**Floor-standing industrial paper shredder: product brief**

**Who needs it and why**
- Records centres, banks and print shops destroy confidential paper by the pallet. Office machines take a few sheets at a time and need oil.
- They want to drop in whole reams, card, discs and the odd drinks can, unsorted and without oil.

**Goals**
- Takes a ream of 500 A4 sheets (210 x 297 x 50 mm, 2.5 kg) in one drop, while running.
- 300 kg/h of office paper.
- Standard particle grade P-4 to ISO/IEC 21964: 160 mm² at most. Customers must be able to change grade on site, working from the front.
- Holds 300 L of shred before emptying. Shred weighs up to 0.18 kg/L; one person must take it away without lifting it.

**Limits**
- Passes a doorway 1,000 mm wide and 2,350 mm high; at most 2,400 mm long.
- 500 kg at most, empty; can be rolled on a level floor.
- Near edge of the feed opening at most 1,500 mm above the floor.

**Surroundings and supply**
- Dry indoor rooms with people at work: 85 dB(A) at most. Used air goes back into the room, so dust must be held back.
- 400 V three-phase with neutral and earth, from a five-pin 32 A socket to IEC 60309.

**Safety**
- Moving knives out of reach to ISO 13857, also while feeding.
- Nobody can open the way to the knives while they still turn.
- Emergency stop between 600 and 1,700 mm above the floor.

**Making it**
- 150 machines a year.
- We are a machine builder with sheet-metal, welding, machining and assembly shops. Suppliers cover castings, forgings, plastics, rubber, heat treatment, coating, electronics and standard parts.

## Design

**What a ream does to a shredder**

At 300 kg/h a ream arrives every 30 s, but each one arrives whole. I take 5 kN as the peak on a fixed cutting edge. At a cutting radius of 160 mm, that needs 5,000 x 0.16 = 800 N m.

A slow geared cutter would have to carry that torque through its whole drive. A fast rotor takes it from its own inertia, and the motor only restores the speed. A 6 kW motor at 2,910 rpm gives 19.7 N m. Through 140 and 180 mm pulleys the rotor gets 25 N m at 2,263 rpm, and its knives move at 38 m/s. I estimate 8 kJ stored in the rotating parts, still to be tested. A screen round the rotor then sets the particle size, so a change of grade is a change of screen.

**Why the shred has to be blown uphill**

The simplest layout drops shred straight into a bag under the mill. The bag's top is 1,185 mm up, and mill and chute need about 850 mm from the mill's underside to the feed edge. The operator would load at over 2,000 mm, against a limit of 1,500. So the mill stands low at the front, the bag stands behind it, and air carries the shred between them.

The rotor stands upright. A horizontal one would need a trough under its screen and a duct round to a fan at its side. Upright, the shred falls all round the screen through openings in the bottom plate, and a funnel leads it into a fan on the same shaft. One motor drives both, so the mill can't run without its fan.

**From the hand to the knives**

An interlocked lid would stop the machine at each ream, so distance has to guard the knives. ISO 13857 asks for 850 mm behind openings of up to 120 mm. The throat is 325 x 220 mm; a welded divider 4 mm thick and 250 mm long leaves two slots of 108 mm. A ream passes either slot. Along the inside of the 45-degree chute and its bend, it is about 915 mm from the slots to the knives. A slit rubber curtain hangs in the way of pieces thrown back.

The rotor has no brake, so it coasts. The front panel therefore has a guard lock that waits for a standstill monitor.

**Two cuts, two gaps**

Paper lands on top of the rotor. Three breaker knives shear it from below against a fixed anvil, 0.4 mm above them. Their backs fall away by 5 degrees, or 5 mm over 60 mm, which gives the stack room to sink after each edge. Three side knives then cut the pieces against one bed knife at a 0.15 mm gap, 113 times a second.

The anvil's front face bridges about 250 mm of open chamber. With 5 kN pushing it forward at its middle, 5,000 x 250 / 4 over a section modulus of 12 x 50² / 6 gives 62 MPa. The cut presses the bed knife into its milled seat, so its screws don't carry that force. All edges are D2 at 58 HRC; the anvil is ground square and gives four edges.

A bearing above the rotor would stand in the paper's way. Both bearings, a 6210 over a 6209, therefore sit in a column inside the rotor, under a greased labyrinth that touches nothing. The price is a pulley 208 mm below the lower bearing: the belt's pull tilts the rotor toward the bed knife.

**Changing a screen from the front**

A one-piece screen would have to lift off over the rotor, with the chute and the top plate removed. I split it into two halves. Each hooks its tail round a fixed pin at the rear and is screwed only at the front. Swung out by 20 degrees, it slides off its pin. The outer casing works the same way. The standard screen has 368 holes of 12 mm.

**Air, dust and the bag**

The fan wheel is 380 mm across and its tip moves at 45 m/s; half of 1.2 x 45² is 1.2 kPa. I estimate 800 m³/h through a 125 mm hose, still to be tested. Shred whirls round a separator 520 mm across and drops into the bag. A separator alone would let fine dust back into the room, so the air leaves through seven pleated filters with 5.9 m² of cloth. At the estimated flow that is 2.3 m/min. Handbooks give about 1 m/min for shaken filters in paper dust, so the machine needs over twice the cloth, or far less air; this is still open. A vibrator shakes them after each stop.

The bag is 680 mm across. Full to its top it holds 391 L, or 70 kg, so it stands on a trolley with four braked 40 kg castors. The pan's edge reaches 126 mm past the castors, 98 mm up: a bag drawn over it would drop on someone's feet or tip the trolley. A folded ramp, 360 mm wide and 3 mm thick, is therefore welded under the pan's front. Its foot hangs 10 mm above the floor, 251 mm past the castors, and lands before the trolley has tipped by 3 degrees. With the bag's 700 N halfway between castors and foot, 700 x 251 / 4 over a section modulus of 360 x 3² / 6 gives 81 MPa.

**Making 150 a year**

Most metal pieces are laser-cut, folded or rolled, which needs no tools of their own. The chassis is sawn 30 x 30 x 3 tube on a 60 x 40 x 3 base, welded and powder-coated.

Sheet-steel covers with double curves would need press tools, and injection tools for panels over a metre tall make no sense at this number. Most covers are ABS, vacuum-formed in hollow tools that give a true outside. That asks for draft, round edges and fixings on the inside. The bag doors curve one way only, so they are cut flat and bent hot. The small fixing blocks glued inside are different: 38 a machine is 5,700 a year, enough for a mould.

The rotor cage is welded and stress-relieved before its ground shaft goes in. The knife seats are cut last, from the journals, because weld distortion would use up a 0.15 mm gap.

**What I buy**

Taper-bush pulleys, banded V-belt, bearings, rubber mounts, castors, hose, filters, locks and switchgear are standard parts. The motor has the standard frame IEC 132S, but 6 kW lies between the usual catalogue ratings of 5.5 and 7.5 kW, so it is made to order.

**Order of assembly**

The mill is built aside: plates, posts, rotor, funnel, fan and motor. The belt is tensioned before the bed knife is set, because the pull moves the rotor. Screens and casing follow. The mill goes in from the rear onto four rubber mounts; then come chute, hose, separator, filters, electrical box and covers, and last the trolley and bag doors.

**Check against the brief**

- Ream in one drop: it fits, since 210 x 50 mm passes a slot of 325 x 108; cutting it without a stall is to be tested.
- Card, discs and cans, without oil: they fit, since a can is 66 mm thick and a disc goes in flat; cutting them and blowing the pieces uphill is to be tested.
- 300 kg/h: to be tested.
- P-4: to be tested. A hole has 113 mm² against 160, but a folded piece can pass and open out.
- Grade change from the front: to be tested. All its screws are at the front, but each half has to be led round the drum by hand, past the frame.
- 300 L: met; 366 L below the bag's neck.
- Emptying without lifting: met for rolling out on a level floor, where bag and trolley, about 83 kg, put 21 kg on each castor, of its 40. Rocking on two opposite ones would put 42 kg on each, so stronger castors must be chosen. Sliding a 70 kg bag off the pan and down the ramp, with the castors braked, is to be tested, and the trolley needs free floor behind the machine. The ramp's foot clears nothing higher than 10 mm, so the trolley must keep to a level floor.
- Doorway: met; 869 mm over lever handle and hinges, of 1,000, and 2,100 mm high, of 2,350.
- Length: met, about 2,120 mm of 2,400.
- 500 kg: 440 kg expected; to be tested on the scales.
- Rolling: met on a level floor, where the four castors carry 110 kg each on average, of their 250. If the machine rocks on two opposite ones, they see 220 kg, so it must not be rolled over uneven ground. A door sill is enough to rock it, and castors for 200 kg would then be overloaded by 20. These are therefore rated for 250 kg each, half of the permitted 500. Their wheels are solid nylon, since taller ones would raise the whole machine.
- Feed edge: met, about 1,300 mm, where 1,500 is allowed.
- Noise and dust: to be tested, dust only once filter cloth and flow have been matched. Foam lines the panels and the steel round the chamber.
- Supply: met; 11.5 A from a 32 A plug.
- Reach: met; 108 mm slots, of at most 120, and 915 mm, of at least 850.
- No opening while the knives turn: missed, since it holds only while the belt is whole. The monitor watches the motor, so after a broken belt only the screwed casing and hatch keep hands from a coasting rotor. The guard lock must therefore wait for the rotor itself, read by two sensors at its shaft and a safety monitor made for them. Still to be worked out: what the sensors read on the shaft, where they sit clear of belt and shred, how their cables cross from the mill on its rubber mounts to the electrical box, and how the monitor notices a dead sensor. The guard lock needs power to let go, so the isolator is locked off only after the panel is out.
- Emergency stop: met, about 1,215 mm, between 600 and 1,700.
- 150 a year: processes chosen for it; not costed.

The weakest point is the bed knife's gap. I estimate that a gap set at 0.15 mm runs at 0.10 mm, and it must be set again after every belt tensioning. What bearing play, the shaft's bending and a warm rotor take from it must be worked out, and the gap measured warm, before release.

The model below still has the motor-side monitor and no sensors at the rotor. No machine may be released until that is changed, since it can injure someone.

design.py (build123d, millimetres) builds the pieces and their assembly, and ends with product, the parts list, where each made piece names the folder of its shop programs. Part 1 of 7:

FILE: design.py
"""Industrial turbine paper shredder: an upright knife mill with a built-in fan, in a formed ABS housing on castors."""
import math
from functools import cache

from build123d import *


# Housing. Arcs lie in the side view: ((y, z) of the centre, radius).
HALF = 400
SKIN = 4
DRAFT, RIM_DRAFT = 3, 1.5
GAP, TRIM = 2, 30  # between panels; what is formed beyond a trimmed edge
ROOF = ((2030, -472), 2572)
EDGE = ((-2235, 20), 2925)  # front edge of the side shells
FRONT = ((-695, 95), 1335)  # concave front panel
BROW = ((850, 765), 856)  # top of the console and front of the lid
LID_BACK = ((1990, -505), 2570)  # the lid behind its step
SHOULDER_R = 60
RIM_R, SEAM_R, RIM_DEPTH = 9, 7.5, 7
WRAP_X = 300  # the side shells reach in over the roof to here
SKIRT_Z, WAIST_Z = 100, 748
SEAM_Y, BAG_SEAM_Y = 1155, 1558
ROUND_Y, HOOD_Y = 1820, 1845  # axis of the half-round rear, and the hood's seam
NOSE_HALF, NOSE_DRAFT, NOSE_R, CHEEK_R, CHEEK_Y, BLEND_R = 388.5, 1.5, 58, 265, 78, 48
CHIN, CHIN_SLOPE, RAKE = (256, 1044), 30, 20  # the console meets the front panel on a plane that rises by RAKE
FRONT_FOOT_Z, TUCK, FRONT_T, FRONT_HALF, FRONT_DRAFT = 92, 12, 5, 387.1, 1.25  # tuck and wall
FRONT_OPENING = [(380, 11), (387.5, 350)]  # right edge of the cut-out in the front panel's top rim
LID_HALF, LID_FRONT, LID_CORNER_R, LID_GAP = 296, -191, 110, 3  # LID_FRONT: along the feed deck
LID_STEP_Y, LID_HINGE_ANGLE, LID_HINGE_DEPTH, LID_TAIL = 322, 35.3, 13, 8
SCOOP_R, SCOOP_H, SCOOP_AHEAD = 56, 29, 14
COVER_RISE, COVER_DEPTH, COVER_ANGLE, COVER_MIDDLE = 8, 6, 36.05, 28  # raised roof cover; roof angles run forward from the crown
PANEL_AT, PANEL_TILT, PANEL_W, PANEL_H, PANEL_T, BUTTON_PITCH = (145, 1222), 21, 232, 60, 1.5, 48
RECESS_MARGIN, RECESS_DRAFT, RECESS_R = 3.5, 25, 6  # round the control plate
HANDLE_AT, DOME_R, DOME_H = (886, 1231), 240, 23
ISOLATOR_AT, ISOLATOR_WINDOW = (640, 1049), (112, 122)
LOCK_ANGLES = (43, 3.2)  # on the front panel's arc
DOOR_Z, DOOR_TOP, DOOR_T, DOOR_HINGE_Z = 172, 1217, 5, (230, 1154)
ROOF_SCREW_X, ROOF_SCREW_ANGLE = 314, 20.5
DECK_AT, CHUTE_SLOPE = (355, 1403), 45  # middle of the throat

# Hidden fittings of the housing
BLOCK, BLOCK_H, BLOCK_WALL, BLOCK_BOSS, INSERT_HOLE = 30, 15, 2.5, 14, (8, 12)  # the hole takes an M6 heat-set insert
M5_INSERT_HOLE, M4_INSERT_HOLE, SHORT_INSERT_DEPTH = 6.4, 5.6, 11
INSERTS = {4: (M4_INSERT_HOLE, 6.3, 8, 0.9), 5: (M5_INSERT_HOLE, 7.1, 9.5, 1.1), 6: (INSERT_HOLE[0], 8.7, 10, 2.2)}  # hole, size over the knurl, length, grams
PIN_D, PIN_LEAD, PIN_THREAD, PIN_RELIEF, PIN_SLOT = 10, 1, (6, 10), (4.6, 2), (1.6, 2)
PIN_WAIST, BUSH_BORE = (9.7, 3, 6), 10.3  # diameter, start and end of the waist, in which the bush's bead sits
LOCK_HOLE, BUTTON_HOLE, METER_HOLE, HOOD_HOLE, THROAT_R = (16.3, 14.2), 22.4, 45.3, 8, 8
TRAY_L, TRAY_H, TRAY_DRAFT, TRAY_STEP = 355, 42, 12, (90, 32)  # behind the step the rim is lower
TRAY_SCREWS, LID_BUFFERS = [(x, y) for x in (-180, 180) for y in (-90, 90)], [(-190, -150), (190, -150)]
PIVOT, PIVOT_Z, PIVOT_BLOCK, PIVOT_BLOCK_TAIL = (390, 1145), (830, 1750), (26, 60), 7
BATTEN_T, UPPER_BATTEN_L, LOWER_BATTEN_L, UPPER_BATTEN_Z = 10, 660, 480, 1385
BATTEN_X, STILE_Y, STILE_L = HALF - SKIN - BATTEN_T / 2, PIVOT[1] + PIVOT_BLOCK_TAIL - PIVOT_BLOCK[1], PIVOT_Z[1] - PIVOT_Z[0] - BLOCK
LEAF_T, LEAF_Z, LID_LEAF, LID_LEAF_W, LID_BLOCK_START, LID_TAB_START = 3, -6, (14, 26), 50, 12, 16.5
HINGE_X, HINGE_D, HINGE_H, LEAF_HOLES = 405.5, 10, 54, (359, 374)
RIB_W, RIB_H, RIB_TIP, RIB_FOOT, RIB_FOOT_R = 20, 25, 10, 40, 12
DOOR_LOCK_ANGLE, DOOR_LOCK_Z, HOOK_Z, HOOK_L, HOOK_SLEEVE = 84, 1196, 300, 60, (10, 25)  # the hook ties the doors' lower corners together
DOOR_TUBE, DOOR_TUBE_ANGLE, DOOR_TUBE_R, HEAD_HOLE = (40, 20, 1.5), 26, HALF - DOOR_T - RIB_W - 1, 12
DOOR_TUBE_HOLES = [z - DOOR_HINGE_Z[0] + RIB_H / 2 for z in DOOR_HINGE_Z]
WINDOW_ANGLES, WINDOW_Z, WINDOW_T, WINDOW_LAP, WINDOW_LAP_ANGLE = (54, 76), (450, 1050), 3, 25, 4.5
VENT, VENT_PITCH, VENTS, VENT_Z, HOOD_TAB_ANGLES = (120, 10), (145, 30), (3, 12), 1720, (35, 90, 145)
CAM_DEPTH, CAM_T, CAM_L = 23, 3, 35
TONGUE_X, TONGUE_HOLES, GUARD_LOCK_H, GUARD_HOLES = 325, (11, 23), 42, [(x, y) for x in (-15, 15) for y in (-29, -159)]
TONGUE_T, TONGUE_BLOCK_T, GUARD_LOCK_END, GUARD_LOCK_SEAT, GUARD_LOCK_PLATE = 3, 20, -174, 35, (48, 160)
SIDE_FOAM, FOAM_AT, FOAM_T = (300, 520, 25), [(1000, 425), (1357, 425)], 15

# Chassis
TUBE, TUBE_T, BASE, PEDESTAL = 30, 3, (60, 40, 3), (50, 50, 3)
BRACKET_T, M6_TAB_T, CHUTE_TAB_T, PIVOT_T, PIVOT_HOLE, PIVOT_EYE_R, PIVOT_NECK, PIVOT_STOP = 4, 6, 8, 8, 6.1, 5.5, 16, 3
CHECK_AT, CHECK_ANGLE, CHECK_TAB_L, CHECK_DROP, CHECK_BOW = (785, 1416), 30, 30, 20, 230  # the service door's check rope: on the door, under the roof bow
CHECK_D, CHECK_L, CHECK_EYE_T, CHECK_EYE_L, CHECK_LEAN = 2, 540, 1.5, 22, 35
HOOD_BRACKET_LEG, HOOD_BRACKET_TIP, NOSE_BRACKET_TIP, NOSE_BRACKET_LAP = 45, 12, 18, 8
KEEPER_TIP, KEEPER_HEEL, UPPER_KEEPER_FOOT, LOWER_KEEPER_FOOT = 15, 20, 35, 40
FRAME_X = HALF - SKIN - BLOCK_H - TUBE / 2
INSIDE_X, OUTSIDE_X, CHEEK_BLOCK = FRAME_X - TUBE / 2, FRAME_X + TUBE / 2, (-20, NOSE_HALF - SKIN - FRAME_X)
CASTOR_H, WHEEL_D, WHEEL_W, CASTOR_TRAIL, CASTOR_X, CASTOR_Y, CASTOR_HOLES, PAD_T = 96, 65, 25, 25, 277, (783, 1448), (60, 50), 10
BASE_Z = CASTOR_H + PAD_T
BASE_MID, BASE_TOP, REAR_BEAM_Y = BASE_Z + BASE[1] / 2, BASE_Z + BASE[1], 1420
POST_Y, STUB_FACE, MID_Y, REAR_Y, ARM_END = 770, 372, 1182, 1531.5, 1880
WAIST_TOP, RAIL_TOP, FRONT_BEAM, LOWER_BEAM_Y = 730, 1215, (442, 1047), 745
WAIST_MID, RAIL_MID = WAIST_TOP - TUBE / 2, RAIL_TOP - TUBE / 2
WAIST_START = POST_Y - (WAIST_MID - BASE_TOP) * math.tan(math.radians(RAKE)) + TUBE / 2 / math.cos(math.radians(RAKE))
BOW_DEPTH, BOW_ANGLES = 32, (4, 41.4)
BEAM_ANGLES, ROOF_FIX_X, LID_HINGE_X = (LID_HINGE_ANGLE, ROOF_SCREW_ANGLE, 18.8, 5), 270, 170
FRONT_POST_FIX, PIN_UP, PIN_L, PIN_BUSH_D = 170, 900, 70, 14  # along the raked post
MID_FIX, REAR_FIX, WAIST_FIX, RAIL_FIX = (200, 800, 1300, 1800), (330, 690, 800, 1300, 1900), (700, 1110), (520, 1110)
TAB_L, TAB_HOLE, TAB_T, WAIST_TAB_Y, DECK_TAB_Y, POST_TAB_Z = 55, 42, 5, 640, 1800, (790, 1800)
SWITCH_Y, SWITCH_PITCH = (580, 1770), 36  # on the upper rail, on the arms
WIRING_TAB_L, SADDLE_HOLES, EARTH_TAB_Z, MAINS_TAB_X, MAINS_D, PLUG_AT, PLUG_D = 70, [(0, -19), (0, 19)], 565, -240, 14, (-405, 2000), 78
CORD_L, CORD_LOOP = 2500, [(-350, 1090), (-240, 1020), (0, 1010), (200, 1050), (240, 1200), (90, 1290), (-280, 1300), (-400, 1420), (-405, 1750)]  # it lies under the machine
CONSOLE_FIX, CHIN_FIX_X, KEEPER_X, KEEPER_W, KEEPER_T = (1245, 1325), 45, 32, 36, 3
CASTOR_PAD, CASTOR_OFFSET, PEDAL_L, PEDESTAL_CAP, TUBE_HOLE = (150, 80), 20, 97, 64, 7
TORQUE_STOP = (40, 60, 12)  # 5 clear of the mill's bottom plate
CHUTE_TAB, CHUTE_TAB_OFFSET, HOOD_TAB_W, HINGE_PAD_H, NOSE_BRACKET_W = (40, 24), 5, 20, 25, 140

# Mill, about the rotor's axis, heights from the floor
MILL_Y, BED_Z, CHAMBER_H, PLATE_T = 915, 465, 150, 19.5
UNDER_Z, CEILING_Z = BED_Z - PLATE_T, BED_Z + CHAMBER_H
TOP_Z = CEILING_Z + PLATE_T
PLATE_HALF, PLATE_Y, PLATE_CORNER, PLATE_CROP, MILL_EARTH = 325, 270, 10, (175, 80), (298, 185)
BAY_HALF, BAY_Y = 266, 229  # the motor plate moves in a bay behind both plates
TOP_SIDE = [(70, -260), (220, -120), (220, 130), (260, 165), (260, BAY_Y)]
PASSAGE_W, PASSAGE_ARC, PASSAGE_PITCH = 28, 34, 52  # three on each side lead the particles down into the funnel
MOUNTS, MOUNT_H, MOUNT_HOLE = [(x, y) for y in (-160, 235) for x in (-298, 298)], 30, 12
CUT_R, KNIFE_GAP, KNIFE_T, KNIFE_W, KNIFE_BACK, KNIFE_BEVEL, KNIVES = 160, 0.15, 10, 60, 154, 35, 3
SPIDER_T, SPIDER_HUBS, SPIDER_BLEND_R, ARM, ARM_H, KNIFE_PITCH = 24, (90, 62), 20, (25, 50), 104, 40  # radii of the lower and the upper hub
ROTOR_Z, ROTOR_ANGLE, KNIFE_SEAT, COLUMN_GAP = BED_Z + 1, -80, KNIFE_BACK - KNIFE_T, 2
ARM_Z = ROTOR_Z + SPIDER_T
SPIDER_Z = ARM_Z + ARM_H
ROTOR_TOP = SPIDER_Z + SPIDER_T
BREAKER_L, BREAKER_R = 120, 90  # the radius is that of its middle screw
BREAKER_T, BREAKER_RELIEF, BREAKER_SINK = 14, 5, (25, 5.5)  # thickness at the edge, clearance angle, and the counterbore over each screw
BREAKER_TOP = ROTOR_TOP + BREAKER_T
ANVIL, ANVIL_Y, ANVIL_BOLT_X, ANVIL_PLAY = (440, 50, 12), -82, 195, 0.1
ANVIL_GAP, SHIM, SHIM_SLOT = 0.4, (50, 50, 1), 13  # the gap leaves room for the upper bearing's 0.2 of end play
ANVIL_Z = BREAKER_TOP + ANVIL_GAP
ANVIL_SEAT = TOP_Z - ANVIL_Z + SHIM[2]
KNIFE_LEAD, BED_EDGE = math.sqrt(CUT_R ** 2 - KNIFE_BACK ** 2), math.sqrt((CUT_R + KNIFE_GAP) ** 2 - (KNIFE_T / 2) ** 2)
HOUSING_D, HOUSING_PLAY, HOUSING_SEAT, HOUSING_BORE, HOUSING_BOLT_R, SHAFT_HOLE = 120, 0.04, 4, 78, 51, 66
CAP_T, CAP_SPIGOT, CAP_BOLT_R, CAP_THREAD, FLINGER_T, FLINGER_GRIP = 5, (82, 2), 52.5, 13, 8, 0.08  # the spigot's bore and length
MAZE_RADII, MAZE_RIB, MAZE_PLAY, MAZE_GAP = (35.5, 43.5), (3, 4), 0.5, 1  # the labyrinth's ribs, and its radial and axial clearance
FLINGER_Z, GREASE_HOLE, NIPPLE_THREAD = SPIDER_Z - FLINGER_T, 3, 10
HOUSING_Z, HOUSING_TOP, GREASE_Z = BED_Z - HOUSING_SEAT, FLINGER_Z - MAZE_GAP - CAP_T, FLINGER_Z - GREASE_HOLE / 2
GREASE_DEPTH = ROTOR_TOP - GREASE_Z + GREASE_HOLE
LOWER_BEARING, UPPER_BEARING, BEARING_GRIP, BEARING_FLOAT = (45, 85, 19), (50, 90, 20), 0.01, 0.5  # 6209 and 6210, on seats in the middle of k6
LOWER_BEARING_Z, UPPER_BEARING_Z = HOUSING_Z + 1, HOUSING_TOP - CAP_SPIGOT[1] - UPPER_BEARING[2]
BEARING_SPACER_L = UPPER_BEARING_Z - LOWER_BEARING_Z - LOWER_BEARING[2]
SHAFT_D, SHANK_D, WAIST_D, NECK_D, STUB_D, SHAFT_END, SHAFT_CHAMFERS = 40, 44, 49.5, 60, 50, 240, (1.5, 1, 5)  # the last chamfer takes the weld
KEY, KEY_DEPTH, HUB_KEY_DEPTH, RELIEF, CENTRE_DEPTH = (28, 12, 8), 5, 3.3, (2.5, 0.3), 6
CIRCLIP_SINK, CIRCLIP_SLOT, CIRCLIP_T, CIRCLIP_HOLE, CIRCLIP_WIDE, CIRCLIP_GAP = 1.25, 1.85, 1.75, 2.5, 5, 5.6  # DIN 471, 40 and 45
INLET_PLATE, INLET_CORNER_R, INLET_REAR, INLET_HOLES, INLET_JOINT = (372, 372, 10), 60, 112, 310, 0.5
BED_W, BED_BEVEL, BED_SLOT, EYE_HOLES = 55, 70, (17, 11), [(-203, 110), (203, 110)]  # M12 holes for lifting eyes
PACK_HALF, POST_W, POST_IN, SEAT_W, CLAMP_W = 30, 90, CUT_R + 4, 60, 55
POST_OUT, REAR_POST_HALF, REAR_POST_W = POST_IN + POST_W, 15, 60
DOWELS, DOWEL_D, DOWEL_GRIP, DOWEL_DEPTH, POST_THREAD = [(-17.5, -176), (0, 196)], 8, 0.02, 16, 18  # the dowels are tight in the posts
POST_SCREWS, MOTOR_POSTS, MOTOR_POST_W = [(-17.5, -212), (17.5, -239), (0, 179), (0, 213)], [(-240, 192), (240, 192)], 30
BED_BOLT_Y, BED_PITCH, SCREEN_BOLT_Y, SCREEN_PITCH, CASING_BOLT_Y, ADJUSTER_Z = -193, 50, 183, 50, -239, 40
SCREEN_R, SCREEN_T, SCREEN_HOLE, SCREEN_ROWS, SCREEN_COLUMNS, SCREEN_CLAMP = 165, 3, 12, 4, 23, (20, CHAMBER_H - 10, 10)  # so many rows on each side of the rim
SCREEN_START, SCREEN_STEP, SCREEN_ROW_PITCH, RIM, RIM_ANGLES = -70, 6.4, 16, (10, 6), (-72, 75)
CASING_R, CASING_T = 202, 3
JACKET_T, JACKET_H, JACKET_ANGLES = 10, 130, (-68, 76)
HINGE_PIN_D, HINGE_PIN_L, HINGE_PIN_HOLE, HINGE_PIN_DEPTH = 12, 179, 12.1, 10
TAIL_ANGLE, TAIL_LIP, TAIL_PLAY = 20, 8, 0.3  # screens and casings hook round their pins, and slide off them once swung out by this angle
TAIL_R = HINGE_PIN_D / 2 + TAIL_PLAY
FAN_R, FAN_H, FAN_T, MOUTH, DUCT_END, RISER_Y, DUCT_D = 260, 90, 3, 130, 500, 430, 125
TONGUE_ARC, OUTLET_ARC = ((20, 6), 210), ((-15, 0), 245)  # the volute's two arcs: centre and radius
FAN_LEDGE, FAN_OPENING_R, FAN_COVER_R, FAN_EYE_R, FAN_GASKET_T, FAN_GASKET_GAP = 7, 195, 212, 90, 3, 2  # the tie spacers set the gap
FUNNEL_H, FUNNEL_T, FUNNEL_RADII, FUNNEL_BOLT_R = 57, 2, (FAN_EYE_R, 98, 208, 226), 218  # hole, foot, rim and flange
FAN_COVER_Z = UNDER_Z - FUNNEL_H - FAN_T
FAN_Z, FAN_TOP_Z, FAN_WALL_H, DUCT_X = FAN_COVER_Z - FAN_H, FAN_COVER_Z - FAN_GASKET_GAP, FAN_H - FAN_T - FAN_GASKET_GAP, MOUTH / 2 - FAN_R
FAN_DOOR, FAN_DOOR_OPENING, FAN_DOOR_HOLES, FAN_DOOR_SLOT, DOOR_SEAL_T, DOOR_SEAL_GAP = (50, 79), (36, 60), (43, 44), 17, 2, 1.7  # degrees round the volute, and height
TIE_BOLTS, SPACER_D, SPACER_L = [(s * x, y) for x, y in ((195, -195), (110, 212)) for s in (-1, 1)], 20, UNDER_Z - FAN_Z
TURBINE_R, TURBINE_T, VANES, VANE, VANE_LEAD, VANE_ROOT_H, HUB_D, HUB_Z = 190, 4, 6, (125, 75), 35, 24, 70, FAN_Z + 3
GRUB_Z, HUB_H, HUB_SPIGOT = HUB_Z + 22, 40, (60, 8)
MOTOR_AT, MOTOR_Z, MOTOR_H, MOTOR_FEET, MOTOR_C = (40, 406), 322, 132, (216, 140), 89  # IEC 132S feet
MOTOR_PLATE, MOTOR_PLATE_T, MOTOR_PLATE_Z, JACK_PITCH, JACK_HOLE = (520, 210), 10, 392, 80, 17.5  # four jack screws slacken the belt by 30, or take it up by 30
MOTOR_FACE = MOTOR_AT[1] - MOTOR_H
PULLEY_Z, PULLEY_W, GROOVES, MOTOR_PULLEY, ROTOR_PULLEY = 246, 35, (10, 25), 140, 180  # SPA
BUSH_2012 = (69.85, 31.8, 11.1)
SLEEVE_D, SLEEVE_PLAY, SLEEVE_L = 50, 0.1, HUB_Z - PULLEY_Z - BUSH_2012[1]
MOTOR_WATTS, MOTOR_RPM = 6000, 2910
FLOOR_TAIL, TIE_LUG_R, RAMP, GUARD_LIP = (437, 532), 16, (100, 65), 20
SHROUD_D, SHROUD_H, MOTOR_HOLE = 180, 34, 110
GUARD, GUARD_AT, GUARD_STUDS = (280, 640, 62), (10, 208), [(x, y) for x in (-150, 150) for y in (-250, 250)]

# Chute, separator and trolley
THROAT, CHUTE_T, GUIDE_FOOT, GUIDE_H = (325, 220), 2, (120, 25), 140  # a guide's foot runs from this x on the long wall to this y on the side
CHUTE_TUCK, CHUTE_SKIRT = 55, 40  # the front wall steps in by so much, and ends upright over the anvil
DIVIDER_L, DIVIDER_T = 250, 4
HATCH, HATCH_LAP, HATCH_STUDS, HATCH_DOWN = (260, 200), 24, (284, 140), 580  # the clearing hatch lies so far down the slope
CURTAIN_AT, CURTAIN_L, CURTAIN_SCREWS = (600, 1292), 292, [(-120, 0), (0, 0), (120, 0)]
CURTAIN_W, CURTAIN_BAR_W, CURTAIN_STRIP_W, CURTAIN_SLITS, SLIT_PITCH, SLIT_W, SLIT_TOP = THROAT[0] - 6, 30, 25, 5, 53, 3, 30
CHUTE_EAR, CHUTE_SLOT, CHUTE_LEDGE, THROAT_FLANGE, CHUTE_FOOT_R, INLET_GASKET = (90, 36), 14, 3, (390, 250), 190, (174, 186)
LAGGING_L, LAGGING_MARGIN = 340, 30
FILM = 0.5
GASKET_T, GASKET_GAP = 10, 7
CHUTE_Z, FLANGE_T, THROAT_T, CURTAIN_T = TOP_Z + INLET_PLATE[2] + GASKET_GAP, 3, 5, 3
CHUTE_BOLTS = [(FRONT_BEAM[0] + 40, FRONT_BEAM[1]), (LOWER_BEAM_Y + 40, WAIST_MID)]
DECK_T, THIN, BARREL_H, SCROLL_H, INLET_L, VORTEX_R, VORTEX_L, SPIGOT_L = 3, 1.5, 100, 140, 280, 125, 200, 50
HOPPER_H, HOPPER_RADII = 135, (VORTEX_R - THIN, 130, 256, FAN_R + FAN_LEDGE)  # hole, foot, rim and flange
DECK_TOP = RAIL_TOP + DECK_T
SCROLL_Z = DECK_TOP + BARREL_H + THIN
SCROLL_TOP = SCROLL_Z + SCROLL_H
HOSE_LAP, HOSE_BEND_R, HOSE_GRAMS = 45, 140, 1.25  # grams a millimetre
HOSE_Z = FAN_TOP_Z + SPIGOT_L - HOSE_LAP
HOSE_RUN = (ROUND_Y - INLET_L - THIN - SPIGOT_L + HOSE_LAP - MILL_Y - RISER_Y, SCROLL_Z + SCROLL_H / 2 - HOSE_Z)  # aft and up, from end to end
HOSE_L = math.ceil(sum(HOSE_RUN) - HOSE_BEND_R * (2 - math.pi / 2))
FILTER_Z = SCROLL_TOP + HOPPER_H + 2 * THIN  # low enough for every filter to lift off its spigot under the roof beam
FILTER_D, FILTER_H, FILTER_CIRCLE, FILTER_LIFT, FILTER_STUD = 160, 355, 175, 5, (6, 16)
PLEATS, PLEAT_DEPTH, PLEAT_WALL, PLEAT_Z = 48, 30, 6, (55, FILTER_H - 10)  # the wall is measured along the radius
RACK_Z, RACK_T, RACK_W, RACK_R, RACK_ANGLES = FILTER_Z + FILTER_LIFT + FILTER_H, 5, 26, 250, (30, 150, 270)
RACK_ROD_D, RACK_ROD_L, RACK_THREAD = 10, 380, 50
SHAKER_Y, SHAKER_D, SHAKER_L, SHAKER_FOOT, SHAKER_HOLES = 100, 50, 110, (56, 84, 5), (40, 68)
DECK_BOLT_Y, LEVEL_AT, LEVEL_D, LEVEL_H, CAM_SLOT_L, CLAMP_Z = (1630, 1850), (210, -210), 18, 60, 66, 20
BAG_R, BAG_TOP, COLLAR_R, COLLAR_H, STRAP_W, STRAP_Z, STRAP_DROP = 340, RAIL_TOP - 30, 325, 70, 20, RAIL_TOP - 55, 50
TROLLEY_TUBE, TROLLEY_R, TROLLEY_CASTOR_H, TROLLEY_CASTOR_R, TROLLEY_PAD_T = 20, 358, 66, 310, 10
TROLLEY_Z, TROLLEY_WHEEL_D, TROLLEY_TRAIL = TROLLEY_CASTOR_H + TROLLEY_PAD_T, 50, 18
GRIP_D, GRIP_Z, GRIP_END, SWIVEL_T = 14, 950, 25, 3
TROLLEY_STOP_X, TROLLEY_STOP_H, TROLLEY_PAD_L, PAN_R = 100, 55, 40, 345
TROLLEY_RAMP, RAMP_BEND, RAMP_FOOT, TROLLEY_PEDAL_L = (360, 3), 310, (470, 10), 70  # width and thickness; bend and foot from the trolley's middle, and the foot's height
BAG_Z, BAG_NECK_R = TROLLEY_Z + TROLLEY_TUBE + THIN, COLLAR_R + FILM

# Electrical box, about the middle of its back
BOX_W, BOX_D, BOX_Y, BOX_X, BOX_SPLIT, BOX_BOLT_Y = 510, 174.5, 830, 205, -125, (660, 1000)
BOX_LIPS, COVER_EDGES = (31, 19), (23, 11)  # lower and upper; the lower screws stand above the lower side panel
END_LIP, LAP_W, BOX_GASKET_T, COVER_GAP, STANDOFF_HOLE = 13, 22, 4, 2.5, 7.1  # M5 clinch standoffs set the gap
BOX_H = RAIL_TOP - TUBE - WAIST_TOP - 1.6
BOX_MOUTH, MOUTH_RISE = (BOX_W - 2 * END_LIP, BOX_H - THIN - sum(BOX_LIPS)), (BOX_LIPS[0] - BOX_LIPS[1]) / 2
COVER_SCREWS = [(x, s * (BOX_H / 2 - edge)) for x in (-185, -100, 220) for s, edge in zip((-1, 1), COVER_EDGES)]
GEAR_PLATE, GEAR_PLATE_T, GEAR_PLATE_Z, GEAR_PLATE_HOLES, CLINCH_HOLE = (480, 400), 2, 12, (462, 370), 5.4  # for M4 clinch nuts
ROW_X, SHORT_ROW, LONG_ROW, DIN_Y, DIN_H, DIN_FOOT, TERMINAL_W = -180, 220, 395, (92.5, -100), 7.5, 5.5, 6.2
DUCT_Y, NARROW_DUCT, WIDE_DUCT, DUCT_H, DUCT_SLOT = (185, -7.5, -185), 25, 40, 60, (12, 20)  # the slots' width and pitch
RISER_X = ROW_X - WIDE_DUCT / 2 - THIN
BOARD, BOARD_T, BOARD_CORNER, BOARD_Z, BOARD_AT, BOARD_HOLES = (180, 80), 1.6, 2, 8, (140, 92.5), [(x, y) for x in (-84, 0, 84) for y in (-24, 24)]
ISOLATOR_BODY, ISOLATOR_SHAFT_HOLE, ISOLATOR_HOLES, ISOLATOR_POLES = (58, 58, 48), 12, 48, (30, 4, 12)  # depth of its terminals, poles, pitch
BLOCK_BACK, BLOCK_PITCH, METER_BACK, SWITCH_L, TIE_MOUNT_H = 45, 7, 50, 50, 4
TOP_GLANDS, TOP_GLAND_Z = {"console": 80, "service door": 114, "left door": 146, "right door": 178, "level": 206, "shaker": 234}, 30
BOTTOM_GLANDS, BOTTOM_GLAND_Z = {"lock": 86, "mains": 120, "thermal": 154, "motor": 188}, 38
GLAND = {12: (8, 15, 21, 5, 6), 16: (8, 19, 23, 5.5, 9), 25: (10, 30, 30, 7.2, 14)}  # thread length, spanner, height, hexagon, bore as tightened
TERMINAL_BOX, TERMINAL_LID_T, MOTOR_GLANDS = ((90, 180), 60, (75, 195)), 6, {"motor": (155, 22), "thermal": (155, -28)}

# Rail devices: width, height, depth, height of the nose, depth of the shoulders; terminals as (upper or lower side, height over the rail, poles, pitch)
MODULES = {
    "Motor breaker": ((53.4, 85, 68, 45, 44), {"line": (1, 22, 3, 17.8), "load": (-1, 22, 3, 17.8)}),
    "Control breaker": ((35.6, 85, 68, 45, 44), {"line": (1, 22, 2, 17.8), "load": (-1, 22, 2, 17.8)}),
    "Power supply": ((40, 90, 100, 66, 88), {"output": (1, 72, 3, 7.5), "input": (-1, 72, 3, 7.5)}),
    "Safety relay": ((22.5, 100, 115, 66, 95), {"upper": (1, 80, 4, 5), "lower": (-1, 80, 4, 5), "feeds": (1, 22, 3, 5), "coils": (-1, 22, 4, 5)}),
    "Standstill monitor": ((22.5, 100, 115, 66, 95), {"winding": (1, 22, 3, 7), "control": (-1, 22, 4, 5)}),
    "Current transducer": ((35, 85, 65, 45, 44), {"line": (1, 22, 2, 17), "loop": (-1, 22, 2, 10)}),
    **dict.fromkeys(("Contactor", "Star contactor"), ((45, 85, 97, 51, 68), {"line": (1, 42, 3, 12), "load": (-1, 42, 3, 12), "control": (1, 14, 6, 7)})),
    "Overload relay": ((45, 80, 90, 45, 60), {"line": (1, 42, 3, 12), "load": (-1, 42, 3, 12), "control": (1, 14, 2, 9)}),
    **{f"{name} terminals": ((poles * TERMINAL_W, 47.7, 42, 24, 31.5), {"inner": (1, 15, poles, TERMINAL_W), "outer": (-1, 15, poles, TERMINAL_W)})
       for name, poles in (("Earth", 5), ("Lock", 6), ("Mains", 5), ("Thermal", 2), ("Motor", 7))},
    "Rail end stop": ((6, 50, 30, 24, 18), {}),
}
# What stands on the two rails, from the x given, and the gap between neighbours
ROWS = [(0, -148.5, 0, ["Rail end stop-1", "Motor breaker-1", "Control breaker-1", "Power supply-1", "Safety relay-1", "Standstill monitor-1", "Rail end stop-2"]),
        (1, -178, 1, ["Current transducer-1", "Contactor-1", "Overload relay-1", "Contactor-2", "Star contactor-1"]),
        (1, 44, 0, ["Rail end stop-3", "Earth terminals-1", "Lock terminals-1", "Mains terminals-1", "Thermal terminals-1", "Motor terminals-1", "Rail end stop-4"])]
# The board's terminal blocks: x in the box, upper or lower edge, nets from pin 1
BOARD_TERMINALS = {
    "J1": (68, -1, "+24V_IN GND"),
    "J2": (96, -1, "+24V SAFE_A0 SAFE_A5 +24V GND SAFE_B0 SAFE_B5 TRIPPED"),
    "J3": (132, -1, "GND MAIN DELTA STAR +24V COILS START"),
    "J4": (164, -1, "GND UNLOCK SAFE_A4 SAFE_A5 SAFE_B4 SAFE_B5"),
    "J5": (196, -1, "+24V LOOP"),
    "J6": (TOP_GLANDS["console"], 1, "SAFE_A1 SAFE_B1 SAFE_A0 SAFE_B0 +24V START STOP RUN_LAMP FULL_LAMP IDLE_LAMP LOOP LOAD"),
    "J7": (TOP_GLANDS["service door"], 1, "SAFE_A1 SAFE_A2 SAFE_B1 SAFE_B2"),
    "J8": (TOP_GLANDS["left door"], 1, "SAFE_A2 SAFE_A3 SAFE_B2 SAFE_B3"),
    "J9": (TOP_GLANDS["right door"], 1, "SAFE_A3 SAFE_A4 SAFE_B3 SAFE_B4"),
    "J10": (TOP_GLANDS["level"], 1, "+24V GND BAG_FULL"),
    "J11": (220, 1, "SHAKER GND"),
}

SIDES = (-1, 1)
PITCH = {3: 0.5, 4: 0.7, 5: 0.8, 6: 1, 8: 1.25, 10: 1.5, 12: 1.75, 16: 2, 18: 1}
M4, M5, M6, M8, M10, M12, M16 = 4, 5, 6, 8, 10, 12, 16
M3_CLEAR, M4_CLEAR, M5_CLEAR, M5_LOOSE, M6_CLEAR, M8_CLEAR, M8_LOOSE = 3.2, 4.5, 5.5, 6, 6.6, 9, 10
M5_SINK, M10_CLEAR, M10_SINK, M10_COUNTERBORE = 11.2, 11, 22.4, (18, 11)
RIGHT, LEFT, AFT, FORE, UP, DOWN = (1, 0, 0), (-1, 0, 0), (0, 1, 0), (0, -1, 0), (0, 0, 1), (0, 0, -1)
LOW = (Align.CENTER, Align.CENTER, Align.MIN)
HIGH = (Align.CENTER, Align.CENTER, Align.MAX)
CUT, KEEP = Mode.SUBTRACT, Mode.INTERSECT


def sin(degrees):
    return math.sin(math.radians(degrees))


def cos(degrees):
    return math.cos(math.radians(degrees))


def tan(degrees):
    return math.tan(math.radians(degrees))


def at(origin, z_dir=(0, 0, 1), x_dir=None):
    """A place with its z along z_dir."""
    return Plane(origin, x_dir or ((0, 1, 0) if abs(z_dir[0]) == 1 else (1, 0, 0)), z_dir).location


def on_roof(angle, depth=0, x=0, arc=ROOF):
    """A place under the roof: z points out, y up the slope."""
    return Pos(x, *arc[0]) * Rot(angle, 0, 0) * Pos(0, 0, arc[1] - depth)


def roof_angle(y):
    return math.degrees(math.asin((ROOF[0][0] - y) / ROOF[1]))


def on_front(angle, depth=0, x=0):
    """A place behind the front panel: z points out, y upward."""
    return Pos(x, *FRONT[0]) * Rot(90 + angle, 0, 0) * Pos(0, 0, -FRONT[1] - depth)


def span(x0, x1, y0, y1, z0, z1):
    return Solid.make_box(x1 - x0, y1 - y0, z1 - z0, Plane((x0, y0, z0)))


def drum(arc, grow=0, x0=-500, x1=500, draft=0):
    """The round body of an arc, along x; with draft it narrows toward x1."""
    base, radius = Plane((x0, *arc[0]), (0, 0, -1), (1, 0, 0)), arc[1] + grow
    if draft:
        return Solid.make_cone(radius, radius - (x1 - x0) * tan(draft), x1 - x0, base)
    return Solid.make_cylinder(radius, x1 - x0, base)


def beyond(place):
    """All that lies on the +z side of a place."""
    return place * span(-3000, 3000, -3000, 3000, 0, 3000)


def radial(angle, radius, z):
    """A place on an upright cylinder: z points out, y upward."""
    return Rot(0, 0, angle) * at((radius, 0, z), (1, 0, 0))


def turned(*profile):
    """A round piece from its (radius, z) profile."""
    with BuildPart() as piece:
        with BuildSketch(Plane.XZ):
            Polygon(*profile, align=None)
        revolve(axis=Axis.Z)
    return piece.part


def ring(inner, outer, height, z=0):
    return turned((inner, z), (outer, z), (outer, z + height), (inner, z + height))


def sector(inner, outer, z0, z1, start, end):
    with BuildPart() as piece:
        with BuildSketch(Plane.XZ.rotated((0, 0, start))):
            Polygon((inner, z0), (outer, z0), (outer, z1), (inner, z1), align=None)
        revolve(axis=Axis.Z, revolution_arc=end - start)
    return piece.part


def plate(length, width, thick, holes=(), d=0, corner=0):
    """A flat piece on z = 0, with holes of diameter d."""
    with BuildPart() as piece:
        Box(length, width, thick, align=LOW)
        if corner:
            fillet(piece.edges().filter_by(Axis.Z), corner)
        if holes:
            with Locations(*holes):
                Hole(d / 2)
    return piece.part


def strip(middle, t, bend=1):
    """Section of a sheet t thick, folded along the points of its middle line with an inside radius of bend times t."""
    points = [Vector(p) for p in middle]
    ways = [(b - a).normalized() for a, b in zip(points, points[1:])]
    turns = list(zip(ways[:1] + ways, ways + ways[-1:]))
    lefts = [Vector(-(a + b).Y, (a + b).X) * (t / 2 / (1 + a.dot(b))) for a, b in turns]
    with BuildSketch() as section:
        Polygon(*[p - n for p, n in zip(points, lefts)], *[p + n for p, n in zip(points, lefts)][::-1], align=None)
        for p, n, (a, b) in list(zip(points, lefts, turns))[1:-1]:
            inward = n if a.cross(b).Z > 0 else -n
            fillet(section.vertices().sort_by_distance(p + inward)[0], bend * t)
            fillet(section.vertices().sort_by_distance(p - inward)[0], (bend + 1) * t)
    return section.sketch


def folded(middle, t, width):
    """A folded strip: its middle line lies in y and z, its width along x."""
    with BuildPart() as piece:
        extrude(Plane.YZ * strip(middle, t), amount=width / 2, both=True)
    return piece.part


def cone_section(radii, height, t):
    """Section of a spun cone with a flat foot and a flange."""
    return strip(list(zip(radii, [t / 2] * 2 + [height - t / 2] * 2)), t, 3)


def spun_cone(radii, height, t):
    with BuildPart() as cone:
        revolve(Plane.XZ * cone_section(radii, height, t), Axis.Z)
    return cone.part


def pan(length, width, depth, t, lip):
    """A folded tray, open to +z; the two walls that run along x have a lip outward."""
    x, y, low, high = (length - t) / 2, (width - t) / 2, t / 2, depth - t / 2
    with BuildPart() as tray:
        add(folded([(-y - lip, high), (-y, high), (-y, low), (y, low), (y, high), (y + lip, high)], t, length - 4 * t - 1))
        extrude(Plane.XZ * strip([(-x, depth), (-x, low), (x, low), (x, depth)], t), amount=width / 2 - 2 * t - 0.5, both=True)
    return tray.part


def grid(dx, dy, x=0, y=0):
    return [(x + i * dx / 2, y + j * dy / 2) for i in SIDES for j in SIDES]


def six_round(radius):
    return [(radius * cos(a), radius * sin(a)) for a in range(0, 360, 60)]


def tail_pins(radius, t):
    """Left and right: the pin in the crook of a half shell's tail, whose back lies on the rear post."""
    x = REAR_POST_HALF + TAIL_PLAY + t + TAIL_R
    return [(s * x, math.sqrt((radius + t + TAIL_R) ** 2 - x * x)) for s in SIDES]


def side_view(place):
    return place.position.Y, place.position.Z


FLIP = Rot(180, 0, 0)
DECK = Pos(0, *DECK_AT) * Rot(CHUTE_SLOPE, 0, 0)  # z out of the throat, y up the deck
CHIN_PLANE = Pos(0, *CHIN) * Rot(RAKE, 0, 0)
CONTROLS = Pos(0, *PANEL_AT) * Rot(90 - PANEL_TILT, 0, 0)
LID_AXIS = on_roof(LID_HINGE_ANGLE, LID_HINGE_DEPTH, arc=LID_BACK)
LID_END = LID_AXIS * at((0, LID_TAIL, 0), AFT)
HANDLE = at((HALF + DOME_H - 1, *HANDLE_AT), (1, 0, 0), (0, 0, -1))
HANDLE_SCREW, HANDLE_THREAD = radial(0, 11.8, 11), 8  # clamps the lever on its spindle
POST = Pos(0, POST_Y, BASE_TOP) * Rot(RAKE, 0, 0)
CHIN_FIX = Pos(0, *CHIN) * Rot(-CHIN_SLOPE, 0, 0) * Pos(0, -50, SKIN + BLOCK_H)
TONGUE = on_front(RAKE, FRONT_T, TONGUE_X)
GUARD_LOCK = TONGUE * at((21, 0, -55), (-1, 0, 0), (0, 0, 1))
LOCK_SOCKET = at((-32, -90, GUARD_LOCK_H / 2), LEFT)
ROOF_SCREWS = [on_roof(ROOF_SCREW_ANGLE, (ROOF_SCREW_X - WRAP_X) * tan(DRAFT), s * ROOF_SCREW_X) * Rot(0, s * DRAFT, 0) for s in SIDES]
BUTTONS = [(k * BUTTON_PITCH, -10) for k in (-2, -1, 1, 2)]
MILL, REAR = Pos(0, MILL_Y, 0), Pos(0, ROUND_Y, 0)
HOOD_ROOF_ANGLE = BEAM_ANGLES[-1] - 1.4
HOOD_SCREWS = [REAR * radial(a, HALF, DECK_TOP + TAB_HOLE) for a in HOOD_TAB_ANGLES] + [on_roof(HOOD_ROOF_ANGLE, 0, s * LID_HINGE_X) for s in SIDES]
WINDOW_SCREWS = [radial(a, HALF, z) for a in (WINDOW_ANGLES[0] - 2.2, WINDOW_ANGLES[1] + 2.2) for z in (WINDOW_Z[0], sum(WINDOW_Z) / 2, WINDOW_Z[1])]
HOOK_ANGLE = DOOR_LOCK_ANGLE + math.degrees(math.atan(HOOK_L / (HALF - CAM_DEPTH - CAM_T / 2)))  # of the pin that the hook drops over
BOX = at((BOX_X, BOX_Y, WAIST_TOP + BOX_H / 2), (1, 0, 0))
ISOLATOR_IN_BOX = (ISOLATOR_AT[0] - BOX_Y, ISOLATOR_AT[1] - BOX.position.Z)
GLANDS = {**{name: at((x, BOX_H / 2, TOP_GLAND_Z), AFT) for name, x in TOP_GLANDS.items()}, **{name: at((x, -BOX_H / 2, BOTTOM_GLAND_Z), FORE) for name, x in BOTTOM_GLANDS.items()}}
GLAND_SIZES = {name: {"mains": 25, "motor": 25, "console": 16}.get(name, 12) for name in GLANDS}
BOX_STUD, END_STUD, PANEL_STUD, COVER_STUD = at((10, -BOX_H / 2, 100), AFT), (-190, 40), (-145, -10), (70, -130)
TERMINAL_LID, TERMINAL_LID_SCREWS = at((TERMINAL_BOX[0][1], 0, sum(TERMINAL_BOX[2]) / 2), RIGHT), grid(108, 108)
SCREEN_PINS, CASING_PINS = tail_pins(SCREEN_R, SCREEN_T), tail_pins(CASING_R, CASING_T)
ANVIL_BOLTS, CAP_BOLTS = [(s * ANVIL_BOLT_X, ANVIL_Y) for s in SIDES], six_round(CAP_BOLT_R)
HOUSING_BOLTS, FUNNEL_BOLTS, INLET_BOLTS = six_round(HOUSING_BOLT_R), six_round(FUNNEL_BOLT_R), grid(INLET_HOLES, INLET_HOLES)
FILTERS = [(0, 0), *six_round(FILTER_CIRCLE)]
RACK_RODS = [(RACK_R * cos(a), RACK_R * sin(a)) for a in RACK_ANGLES]


# ---------------------------------------------------------------- Housing

@cache
def flank(inset):
    """The right flank and its shoulder, inset from the outside."""
    with BuildPart() as body:
        add(drum(ROOF, -inset, WRAP_X, HALF - inset, DRAFT))
        add(span(0, HALF, 150, 1900, 0, 2200), mode=KEEP)
        fillet(body.faces().sort_by(Axis.X)[-1].edges().filter_by(GeomType.CIRCLE), SHOULDER_R - inset)
    return body.part


def past_rim(y, z, way):
    """All beyond a side shell's rim, which looks that way and leans toward the flank."""
    return beyond(at((HALF - RIM_DEPTH, y, z), Vector(way) + (tan(RIM_DRAFT), 0, 0), Vector(way).cross(Vector(RIGHT))))


def past_edge(inset):
    return drum(EDGE, inset - (HALF - RIM_DEPTH) * tan(RIM_DRAFT), 0, 500, -RIM_DRAFT)


def rim_edges(body, way):
    """The edges of the rim that looks that way, but for those at its foot and against other rims."""
    rims = [f for f in body.faces() if abs(f.normal_at().X - sin(RIM_DRAFT)) < 0.001]
    rim = max(rims, key=lambda f: f.normal_at().dot(Vector(way)))
    return [e for e in rim.edges() if not any(e in f.edges() for f in [*rims, body.faces().sort_by(Axis.X)[0]] if f != rim)]


@cache
def upper_side(inset, door):
    with BuildPart() as body:
        add(flank(inset))
        for outside in (past_edge(inset), past_rim(0, WAIST_Z + GAP / 2 + inset, DOWN), past_rim(SEAM_Y + TRIM, 0, AFT)):
            add(outside, mode=CUT)
        fillet(rim_edges(body, FORE) + rim_edges(body, AFT), RIM_R - inset)
        fillet(rim_edges(body, DOWN), SEAM_R - inset)
        if door:
            with Locations(Pos(HALF + DOME_H - DOME_R, *HANDLE_AT) * Rot(0, 0, 180)):
                dome = Sphere(DOME_R - inset, mode=Mode.PRIVATE)
            add(dome & span(HALF - 10, HANDLE.position.X - inset, 0, 2000, 0, 2000))
            fillet([e for e in body.edges().filter_by(GeomType.CIRCLE) if 90 < e.radius < 120], 60 + inset)
            with BuildSketch(Plane.YZ.offset(HALF)):
                with Locations(ISOLATOR_AT):
                    RectangleRounded(ISOLATOR_WINDOW[0] + 2 * inset, ISOLATOR_WINDOW[1] + 2 * inset, 12 + inset)
            extrude(amount=-16, taper=10, mode=CUT)
            fillet(body.edges(Select.LAST).group_by(Axis.X)[-1], SEAM_R - 1.5 - inset)
    return body.part


def upper_shell(door):
    with BuildPart() as shell:
        add(upper_side(0, door))
        add(upper_side(SKIN, door), mode=CUT)
        add(flank(RIM_DEPTH), mode=CUT)
        add(span(0, 500, 0, SEAM_Y - GAP, 0, 2200), mode=KEEP)
        with Locations(ROOF_SCREWS[1]):
            Cylinder(M6_CLEAR / 2, 20, mode=CUT)
        if door:
            with Locations(HANDLE):
                add(lock_hole(), mode=CUT)
    return shell.part


def lock_hole():
    """Cut-out of a small quarter-turn lock: round, with two flats."""
    with BuildPart() as hole:
        with BuildSketch():
            Circle(LOCK_HOLE[0] / 2)
            Rectangle(LOCK_HOLE[1], 2 * LOCK_HOLE[0], mode=KEEP)
        extrude(amount=2 * DOOR_T, both=True)
    return hole.part


def make_service_door():
    return upper_shell(True)


def make_upper_shell_left():
    return mirror(upper_shell(False), Plane.YZ)


def lower_side(inset):
    with BuildPart() as body:
        add(span(HALF - 15, HALF - inset, 400, 1700, 0, 800))
        for outside in (past_edge(inset), past_rim(0, WAIST_Z - GAP / 2 - inset, UP), past_rim(BAG_SEAM_Y - GAP - inset, 0, AFT), past_rim(0, SKIRT_Z - TRIM, DOWN)):
            add(outside, mode=CUT)
        fillet(rim_edges(body, FORE) + rim_edges(body, AFT), RIM_R - inset)
        fillet(rim_edges(body, UP) + rim_edges(body, DOWN), SEAM_R - inset)
    return body.part


@cache
def make_lower_panel_right():
    with BuildPart() as panel:
        add(lower_side(0))
        add(lower_side(SKIN), mode=CUT)
        add(beyond(Pos(0, 0, SKIRT_Z)), mode=KEEP)
        add(flank(RIM_DEPTH), mode=CUT)
    return panel.part


def make_lower_panel_left():
    return mirror(make_lower_panel_right(), Plane.YZ)


def rear_side(inset):
    with BuildPart() as body:
        add(flank(inset))
        for outside in (past_rim(SEAM_Y + 1.5 * GAP + inset, 0, FORE), past_rim(0, WAIST_Z + GAP / 2 + inset, DOWN), past_rim(HOOD_Y + TRIM, 0, AFT)):
            add(outside, mode=CUT)
        fillet(rim_edges(body, FORE) + rim_edges(body, AFT), RIM_R - inset)
        fillet(rim_edges(body, DOWN), SEAM_R - inset)
    return body.part


@cache
def make_rear_shell_right():
    with BuildPart() as shell:
        add(rear_side(0))
        add(rear_side(SKIN), mode=CUT)
        add(span(0, 500, 0, HOOD_Y - GAP / 2, 0, 2200), mode=KEEP)
        add(flank(RIM_DEPTH), mode=CUT)
        add(span(0, 500, BAG_SEAM_Y - GAP, 2000, 0, DOOR_TOP + GAP), mode=CUT)  # the bag door's place
    return shell.part


def make_rear_shell_left():
    return mirror(make_rear_shell_right(), Plane.YZ)


def control_recess(grow):
    margin = RECESS_MARGIN + grow * tan(45 - RECESS_DRAFT / 2)
    with BuildPart() as recess:
        with BuildSketch(Plane.XY.offset(-PANEL_T - grow)):
            RectangleRounded(PANEL_W + 2 * margin, PANEL_H + 2 * margin, 10 + margin)
        extrude(amount=45, taper=-RECESS_DRAFT)
        fillet(recess.edges().group_by(Axis.Z)[0], RECESS_R + grow)
    return recess.part


def nose(inset):
    """The console as a solid: brow, round nose and chin, between two curved cheeks."""
    side = [(NOSE_HALF - inset + (y - STUB_FACE) * tan(NOSE_DRAFT), y) for y in (CHEEK_Y + inset, 600)]
    with BuildPart() as body:
        add(drum(BROW, -inset))
        add(beyond(Pos(0, *CHIN) * Rot(180 - CHIN_SLOPE, 0, 0) * Pos(0, 0, -inset)), mode=CUT)
        add(span(-500, 500, 0, 540, 0, 2000), mode=KEEP)
        fillet(body.edges().filter_by(Axis.X).sort_by(Axis.Y)[0], NOSE_R - inset)
        with BuildSketch() as plan:
            Polygon(*side, *[(-x, y) for x, y in side[::-1]], align=None)
            fillet(plan.vertices().group_by(Axis.Y)[0], CHEEK_R - inset)
        extrude(amount=2000, mode=KEEP)
        cheeks = [e for e in body.edges() - body.edges().filter_by(Axis.Z) if abs(e.center().X) > 150 and e.center().Y < 539]
        fillet(cheeks, BLEND_R - inset)
        add(CONTROLS * control_recess(inset), mode=CUT)
        fillet([e for e in body.edges(Select.LAST) if min(Plane(CONTROLS).to_local_coords(e @ t).Z for t in (0, 1)) > -inset], 10 - inset)
    return body.part


def lid_outline(grow):
    with BuildPart() as body:
        with BuildSketch(Plane(DECK)):
            with Locations((0, LID_FRONT - grow)):
                RectangleRounded(2 * (LID_HALF + grow), 800, LID_CORNER_R + grow, align=(Align.CENTER, Align.MIN))
        extrude(amount=120)
    return body.part


def control_holes():
    """Four holes for 22 mm devices and the cut-out of a 48 meter."""
    with BuildSketch() as holes:
        with Locations(*BUTTONS):
            Circle(BUTTON_HOLE / 2)
        Rectangle(METER_HOLE, METER_HOLE)
    return holes.sketch

def make_console():
    with BuildPart() as console:
        add(nose(0))
        add(nose(SKIN), mode=CUT)
        add(drum(EDGE, TUCK), mode=KEEP)
        add(beyond(CHIN_PLANE * Pos(0, 0, GAP)), mode=KEEP)
        add(lid_outline(LID_GAP), mode=CUT)
        extrude(CONTROLS * control_holes(), amount=10, both=True, mode=CUT)
    return console.part


def lid_body(inset):
    step = Pos(0, LID_STEP_Y, 1440) * Rot(85, 0, 0) * Pos(0, 0, -inset)
    with BuildPart() as body:
        with BuildSketch(Plane(DECK).offset(-40)):
            RectangleRounded(700, 620, 50)
        extrude(amount=160, taper=10)
        add(beyond(step) - drum(BROW, -inset), mode=CUT)
        add(beyond(step * FLIP) - drum(LID_BACK, -inset), mode=CUT)
        foot, crest = [e for e in body.edges().filter_by(Axis.X).sort_by(Axis.Z) if abs(e.center().Y - LID_STEP_Y) < 15]
        fillet(crest, 7 - inset)
        fillet(body.edges().sort_by_distance(foot.center())[0], 2 + inset)
        with Locations(DECK * Pos(0, LID_FRONT - SCOOP_AHEAD, 50 + SCOOP_H - SCOOP_R) * Rot(0, 0, -90)):
            Sphere(SCOOP_R - inset)  # finger scoop
        fillet([e for e in body.edges().filter_by(GeomType.BSPLINE) if abs(e.center().X) < SCOOP_R], 10 + inset)
    return body.part


def make_feed_lid():
    with BuildPart() as lid:
        add(lid_body(0))
        add(lid_body(SKIN), mode=CUT)
        add(lid_outline(0), mode=KEEP)
        add(DECK * span(-100, 100, -300, -100, -10, 30), mode=CUT)
        add(beyond(LID_END), mode=CUT)
    return lid.part


def front_body(inset):
    side = [(FRONT_HALF - inset + (r - FRONT[1]) * tan(FRONT_DRAFT), r) for r in (FRONT[1] + inset, 1700)]
    with BuildPart() as body:
        with BuildSketch(Plane(Pos(0, *FRONT[0]) * Rot(-5, 0, 0))) as section:
            Polygon(*side, *[(-x, r) for x, r in side[::-1]], align=None)
            fillet(section.vertices().group_by(Axis.Y)[0], BLEND_R - inset)
        revolve(axis=Axis((0, *FRONT[0]), RIGHT), revolution_arc=55)
        add(beyond(Pos(0, 0, FRONT_FOOT_Z - TRIM)), mode=KEEP)
        add(beyond(CHIN_PLANE * Pos(0, 0, -inset)), mode=CUT)
        fillet(body.faces().filter_by(Plane(CHIN_PLANE))[0].edges().sort_by(Axis.Y)[:-1], RIM_R - inset)
    return body.part


def make_front_panel():
    with BuildPart() as panel:
        add(front_body(0))
        add(front_body(FRONT_T), mode=CUT)
        with BuildSketch(Plane(CHIN_PLANE)) as opening:
            Polygon(*FRONT_OPENING, *[(-x, y) for x, y in FRONT_OPENING[::-1]], align=None)
            fillet(opening.vertices(), BLEND_R - RIM_DEPTH)
        extrude(amount=-RIM_R, mode=CUT)
        add(beyond(Pos(0, 0, FRONT_FOOT_Z)), mode=KEEP)
        add(drum(EDGE, TUCK), mode=KEEP)
        with Locations(*[on_front(a) for a in LOCK_ANGLES]):
            add(lock_hole(), mode=CUT)
    return panel.part


def cover_body(inset):
    sides = [on_roof(COVER_MIDDLE, 15, s * (WRAP_X - GAP)) * Rot(0, s * (90 - RIM_DRAFT), 0) for s in SIDES]
    front, rear = on_roof(COVER_ANGLE) * Rot(35, 0, 0), Pos(on_roof(roof_angle(SEAM_Y), SKIN).position) * Rot(COVER_MIDDLE + RIM_DRAFT - 90, 0, 0)
    with BuildPart() as body:
        add(drum(ROOF, COVER_RISE - inset))
        add(beyond(on_roof(COVER_MIDDLE, 50)), mode=KEEP)
        for wall in (*sides, front, rear):
            add(beyond(wall * Pos(0, 0, -inset)), mode=CUT)
        fillet(body.edges() - body.faces().filter_by(Plane(on_roof(COVER_MIDDLE)))[0].edges(), SEAM_R - inset)
    return body.part


def make_roof_cover():
    with BuildPart() as cover:
        add(cover_body(0))
        add(cover_body(SKIN), mode=CUT)
        add(drum(ROOF, -COVER_DEPTH), mode=CUT)
    return cover.part


def make_rear_roof():
    with BuildPart() as roof:
        with BuildSketch(Plane(on_roof(roof_angle(HOOD_Y - GAP / 2)) * Rot(90, 0, 0))):
            Rectangle(2 * (WRAP_X - GAP), SKIN, align=(Align.CENTER, Align.MAX))
        revolve(axis=Axis((0, *ROOF[0]), RIGHT), revolution_arc=roof_angle(SEAM_Y + GAP) - roof_angle(HOOD_Y - GAP / 2))
    return roof.part


def hood_body(inset):
    with BuildPart() as body:
        with Locations(Pos(0, ROUND_Y, 1100) * Rot(0, 0, -90)):
            Cylinder(HALF - inset, 1100, align=LOW)
        add(drum(ROOF, -inset), mode=KEEP)
        fillet([e for e in body.edges() if e.center().Z > 2000], SHOULDER_R - inset)
    return body.part


def make_rear_hood():
    with BuildPart() as hood:
        add(hood_body(0))
        add(hood_body(SKIN), mode=CUT)
        add(span(-500, 500, HOOD_Y + GAP / 2, 2400, DOOR_TOP + GAP, 2200), mode=KEEP)
        with BuildSketch(Plane.XZ.offset(-ROUND_Y)):
            with Locations((0, VENT_Z)), GridLocations(*VENT_PITCH, *VENTS):
                SlotOverall(*VENT)
        extrude(amount=-500, mode=CUT)
        with Locations(*HOOD_SCREWS):
            Cylinder(HOOD_HOLE / 2, 20, mode=CUT)
    return hood.part


def rear_band(outer, inner):
    """A band that follows the sides and the half-round rear, about the rear's axis."""
    with BuildSketch() as band:
        with Locations((0, -HALF)):
            SlotCenterToCenter(2 * HALF, 2 * outer, rotation=90)
            SlotCenterToCenter(2 * HALF, 2 * inner, rotation=90, mode=CUT)
    return band.sketch


@cache
def bag_door():
    with BuildPart() as door:
        extrude(rear_band(HALF, HALF - DOOR_T), amount=DOOR_TOP)
        add(span(GAP, 500, BAG_SEAM_Y + GAP - ROUND_Y, 500, DOOR_Z, 2200), mode=KEEP)
        with Locations(radial(DOOR_LOCK_ANGLE, HALF, DOOR_LOCK_Z) * Rot(0, 0, 90)):
            add(lock_hole(), mode=CUT)
    return door.part


def make_bag_door_right():
    with BuildPart() as door:
        add(bag_door())
        add(sector(HALF - 20, HALF + 20, *WINDOW_Z, *WINDOW_ANGLES), mode=CUT)  # level window
        with Locations(*WINDOW_SCREWS):
            Cylinder(M5_CLEAR / 2, 20, mode=CUT)
        with Locations(radial(DOOR_LOCK_ANGLE, HALF, HOOK_Z)):
            add(lock_hole(), mode=CUT)
    return door.part


def make_bag_door_left():
    with BuildPart() as door:
        mirror(bag_door(), Plane.YZ)
        with Locations(radial(HOOK_ANGLE, HALF, HOOK_Z)):
            Cylinder(M6_CLEAR / 2, 20, mode=CUT)
    return door.part
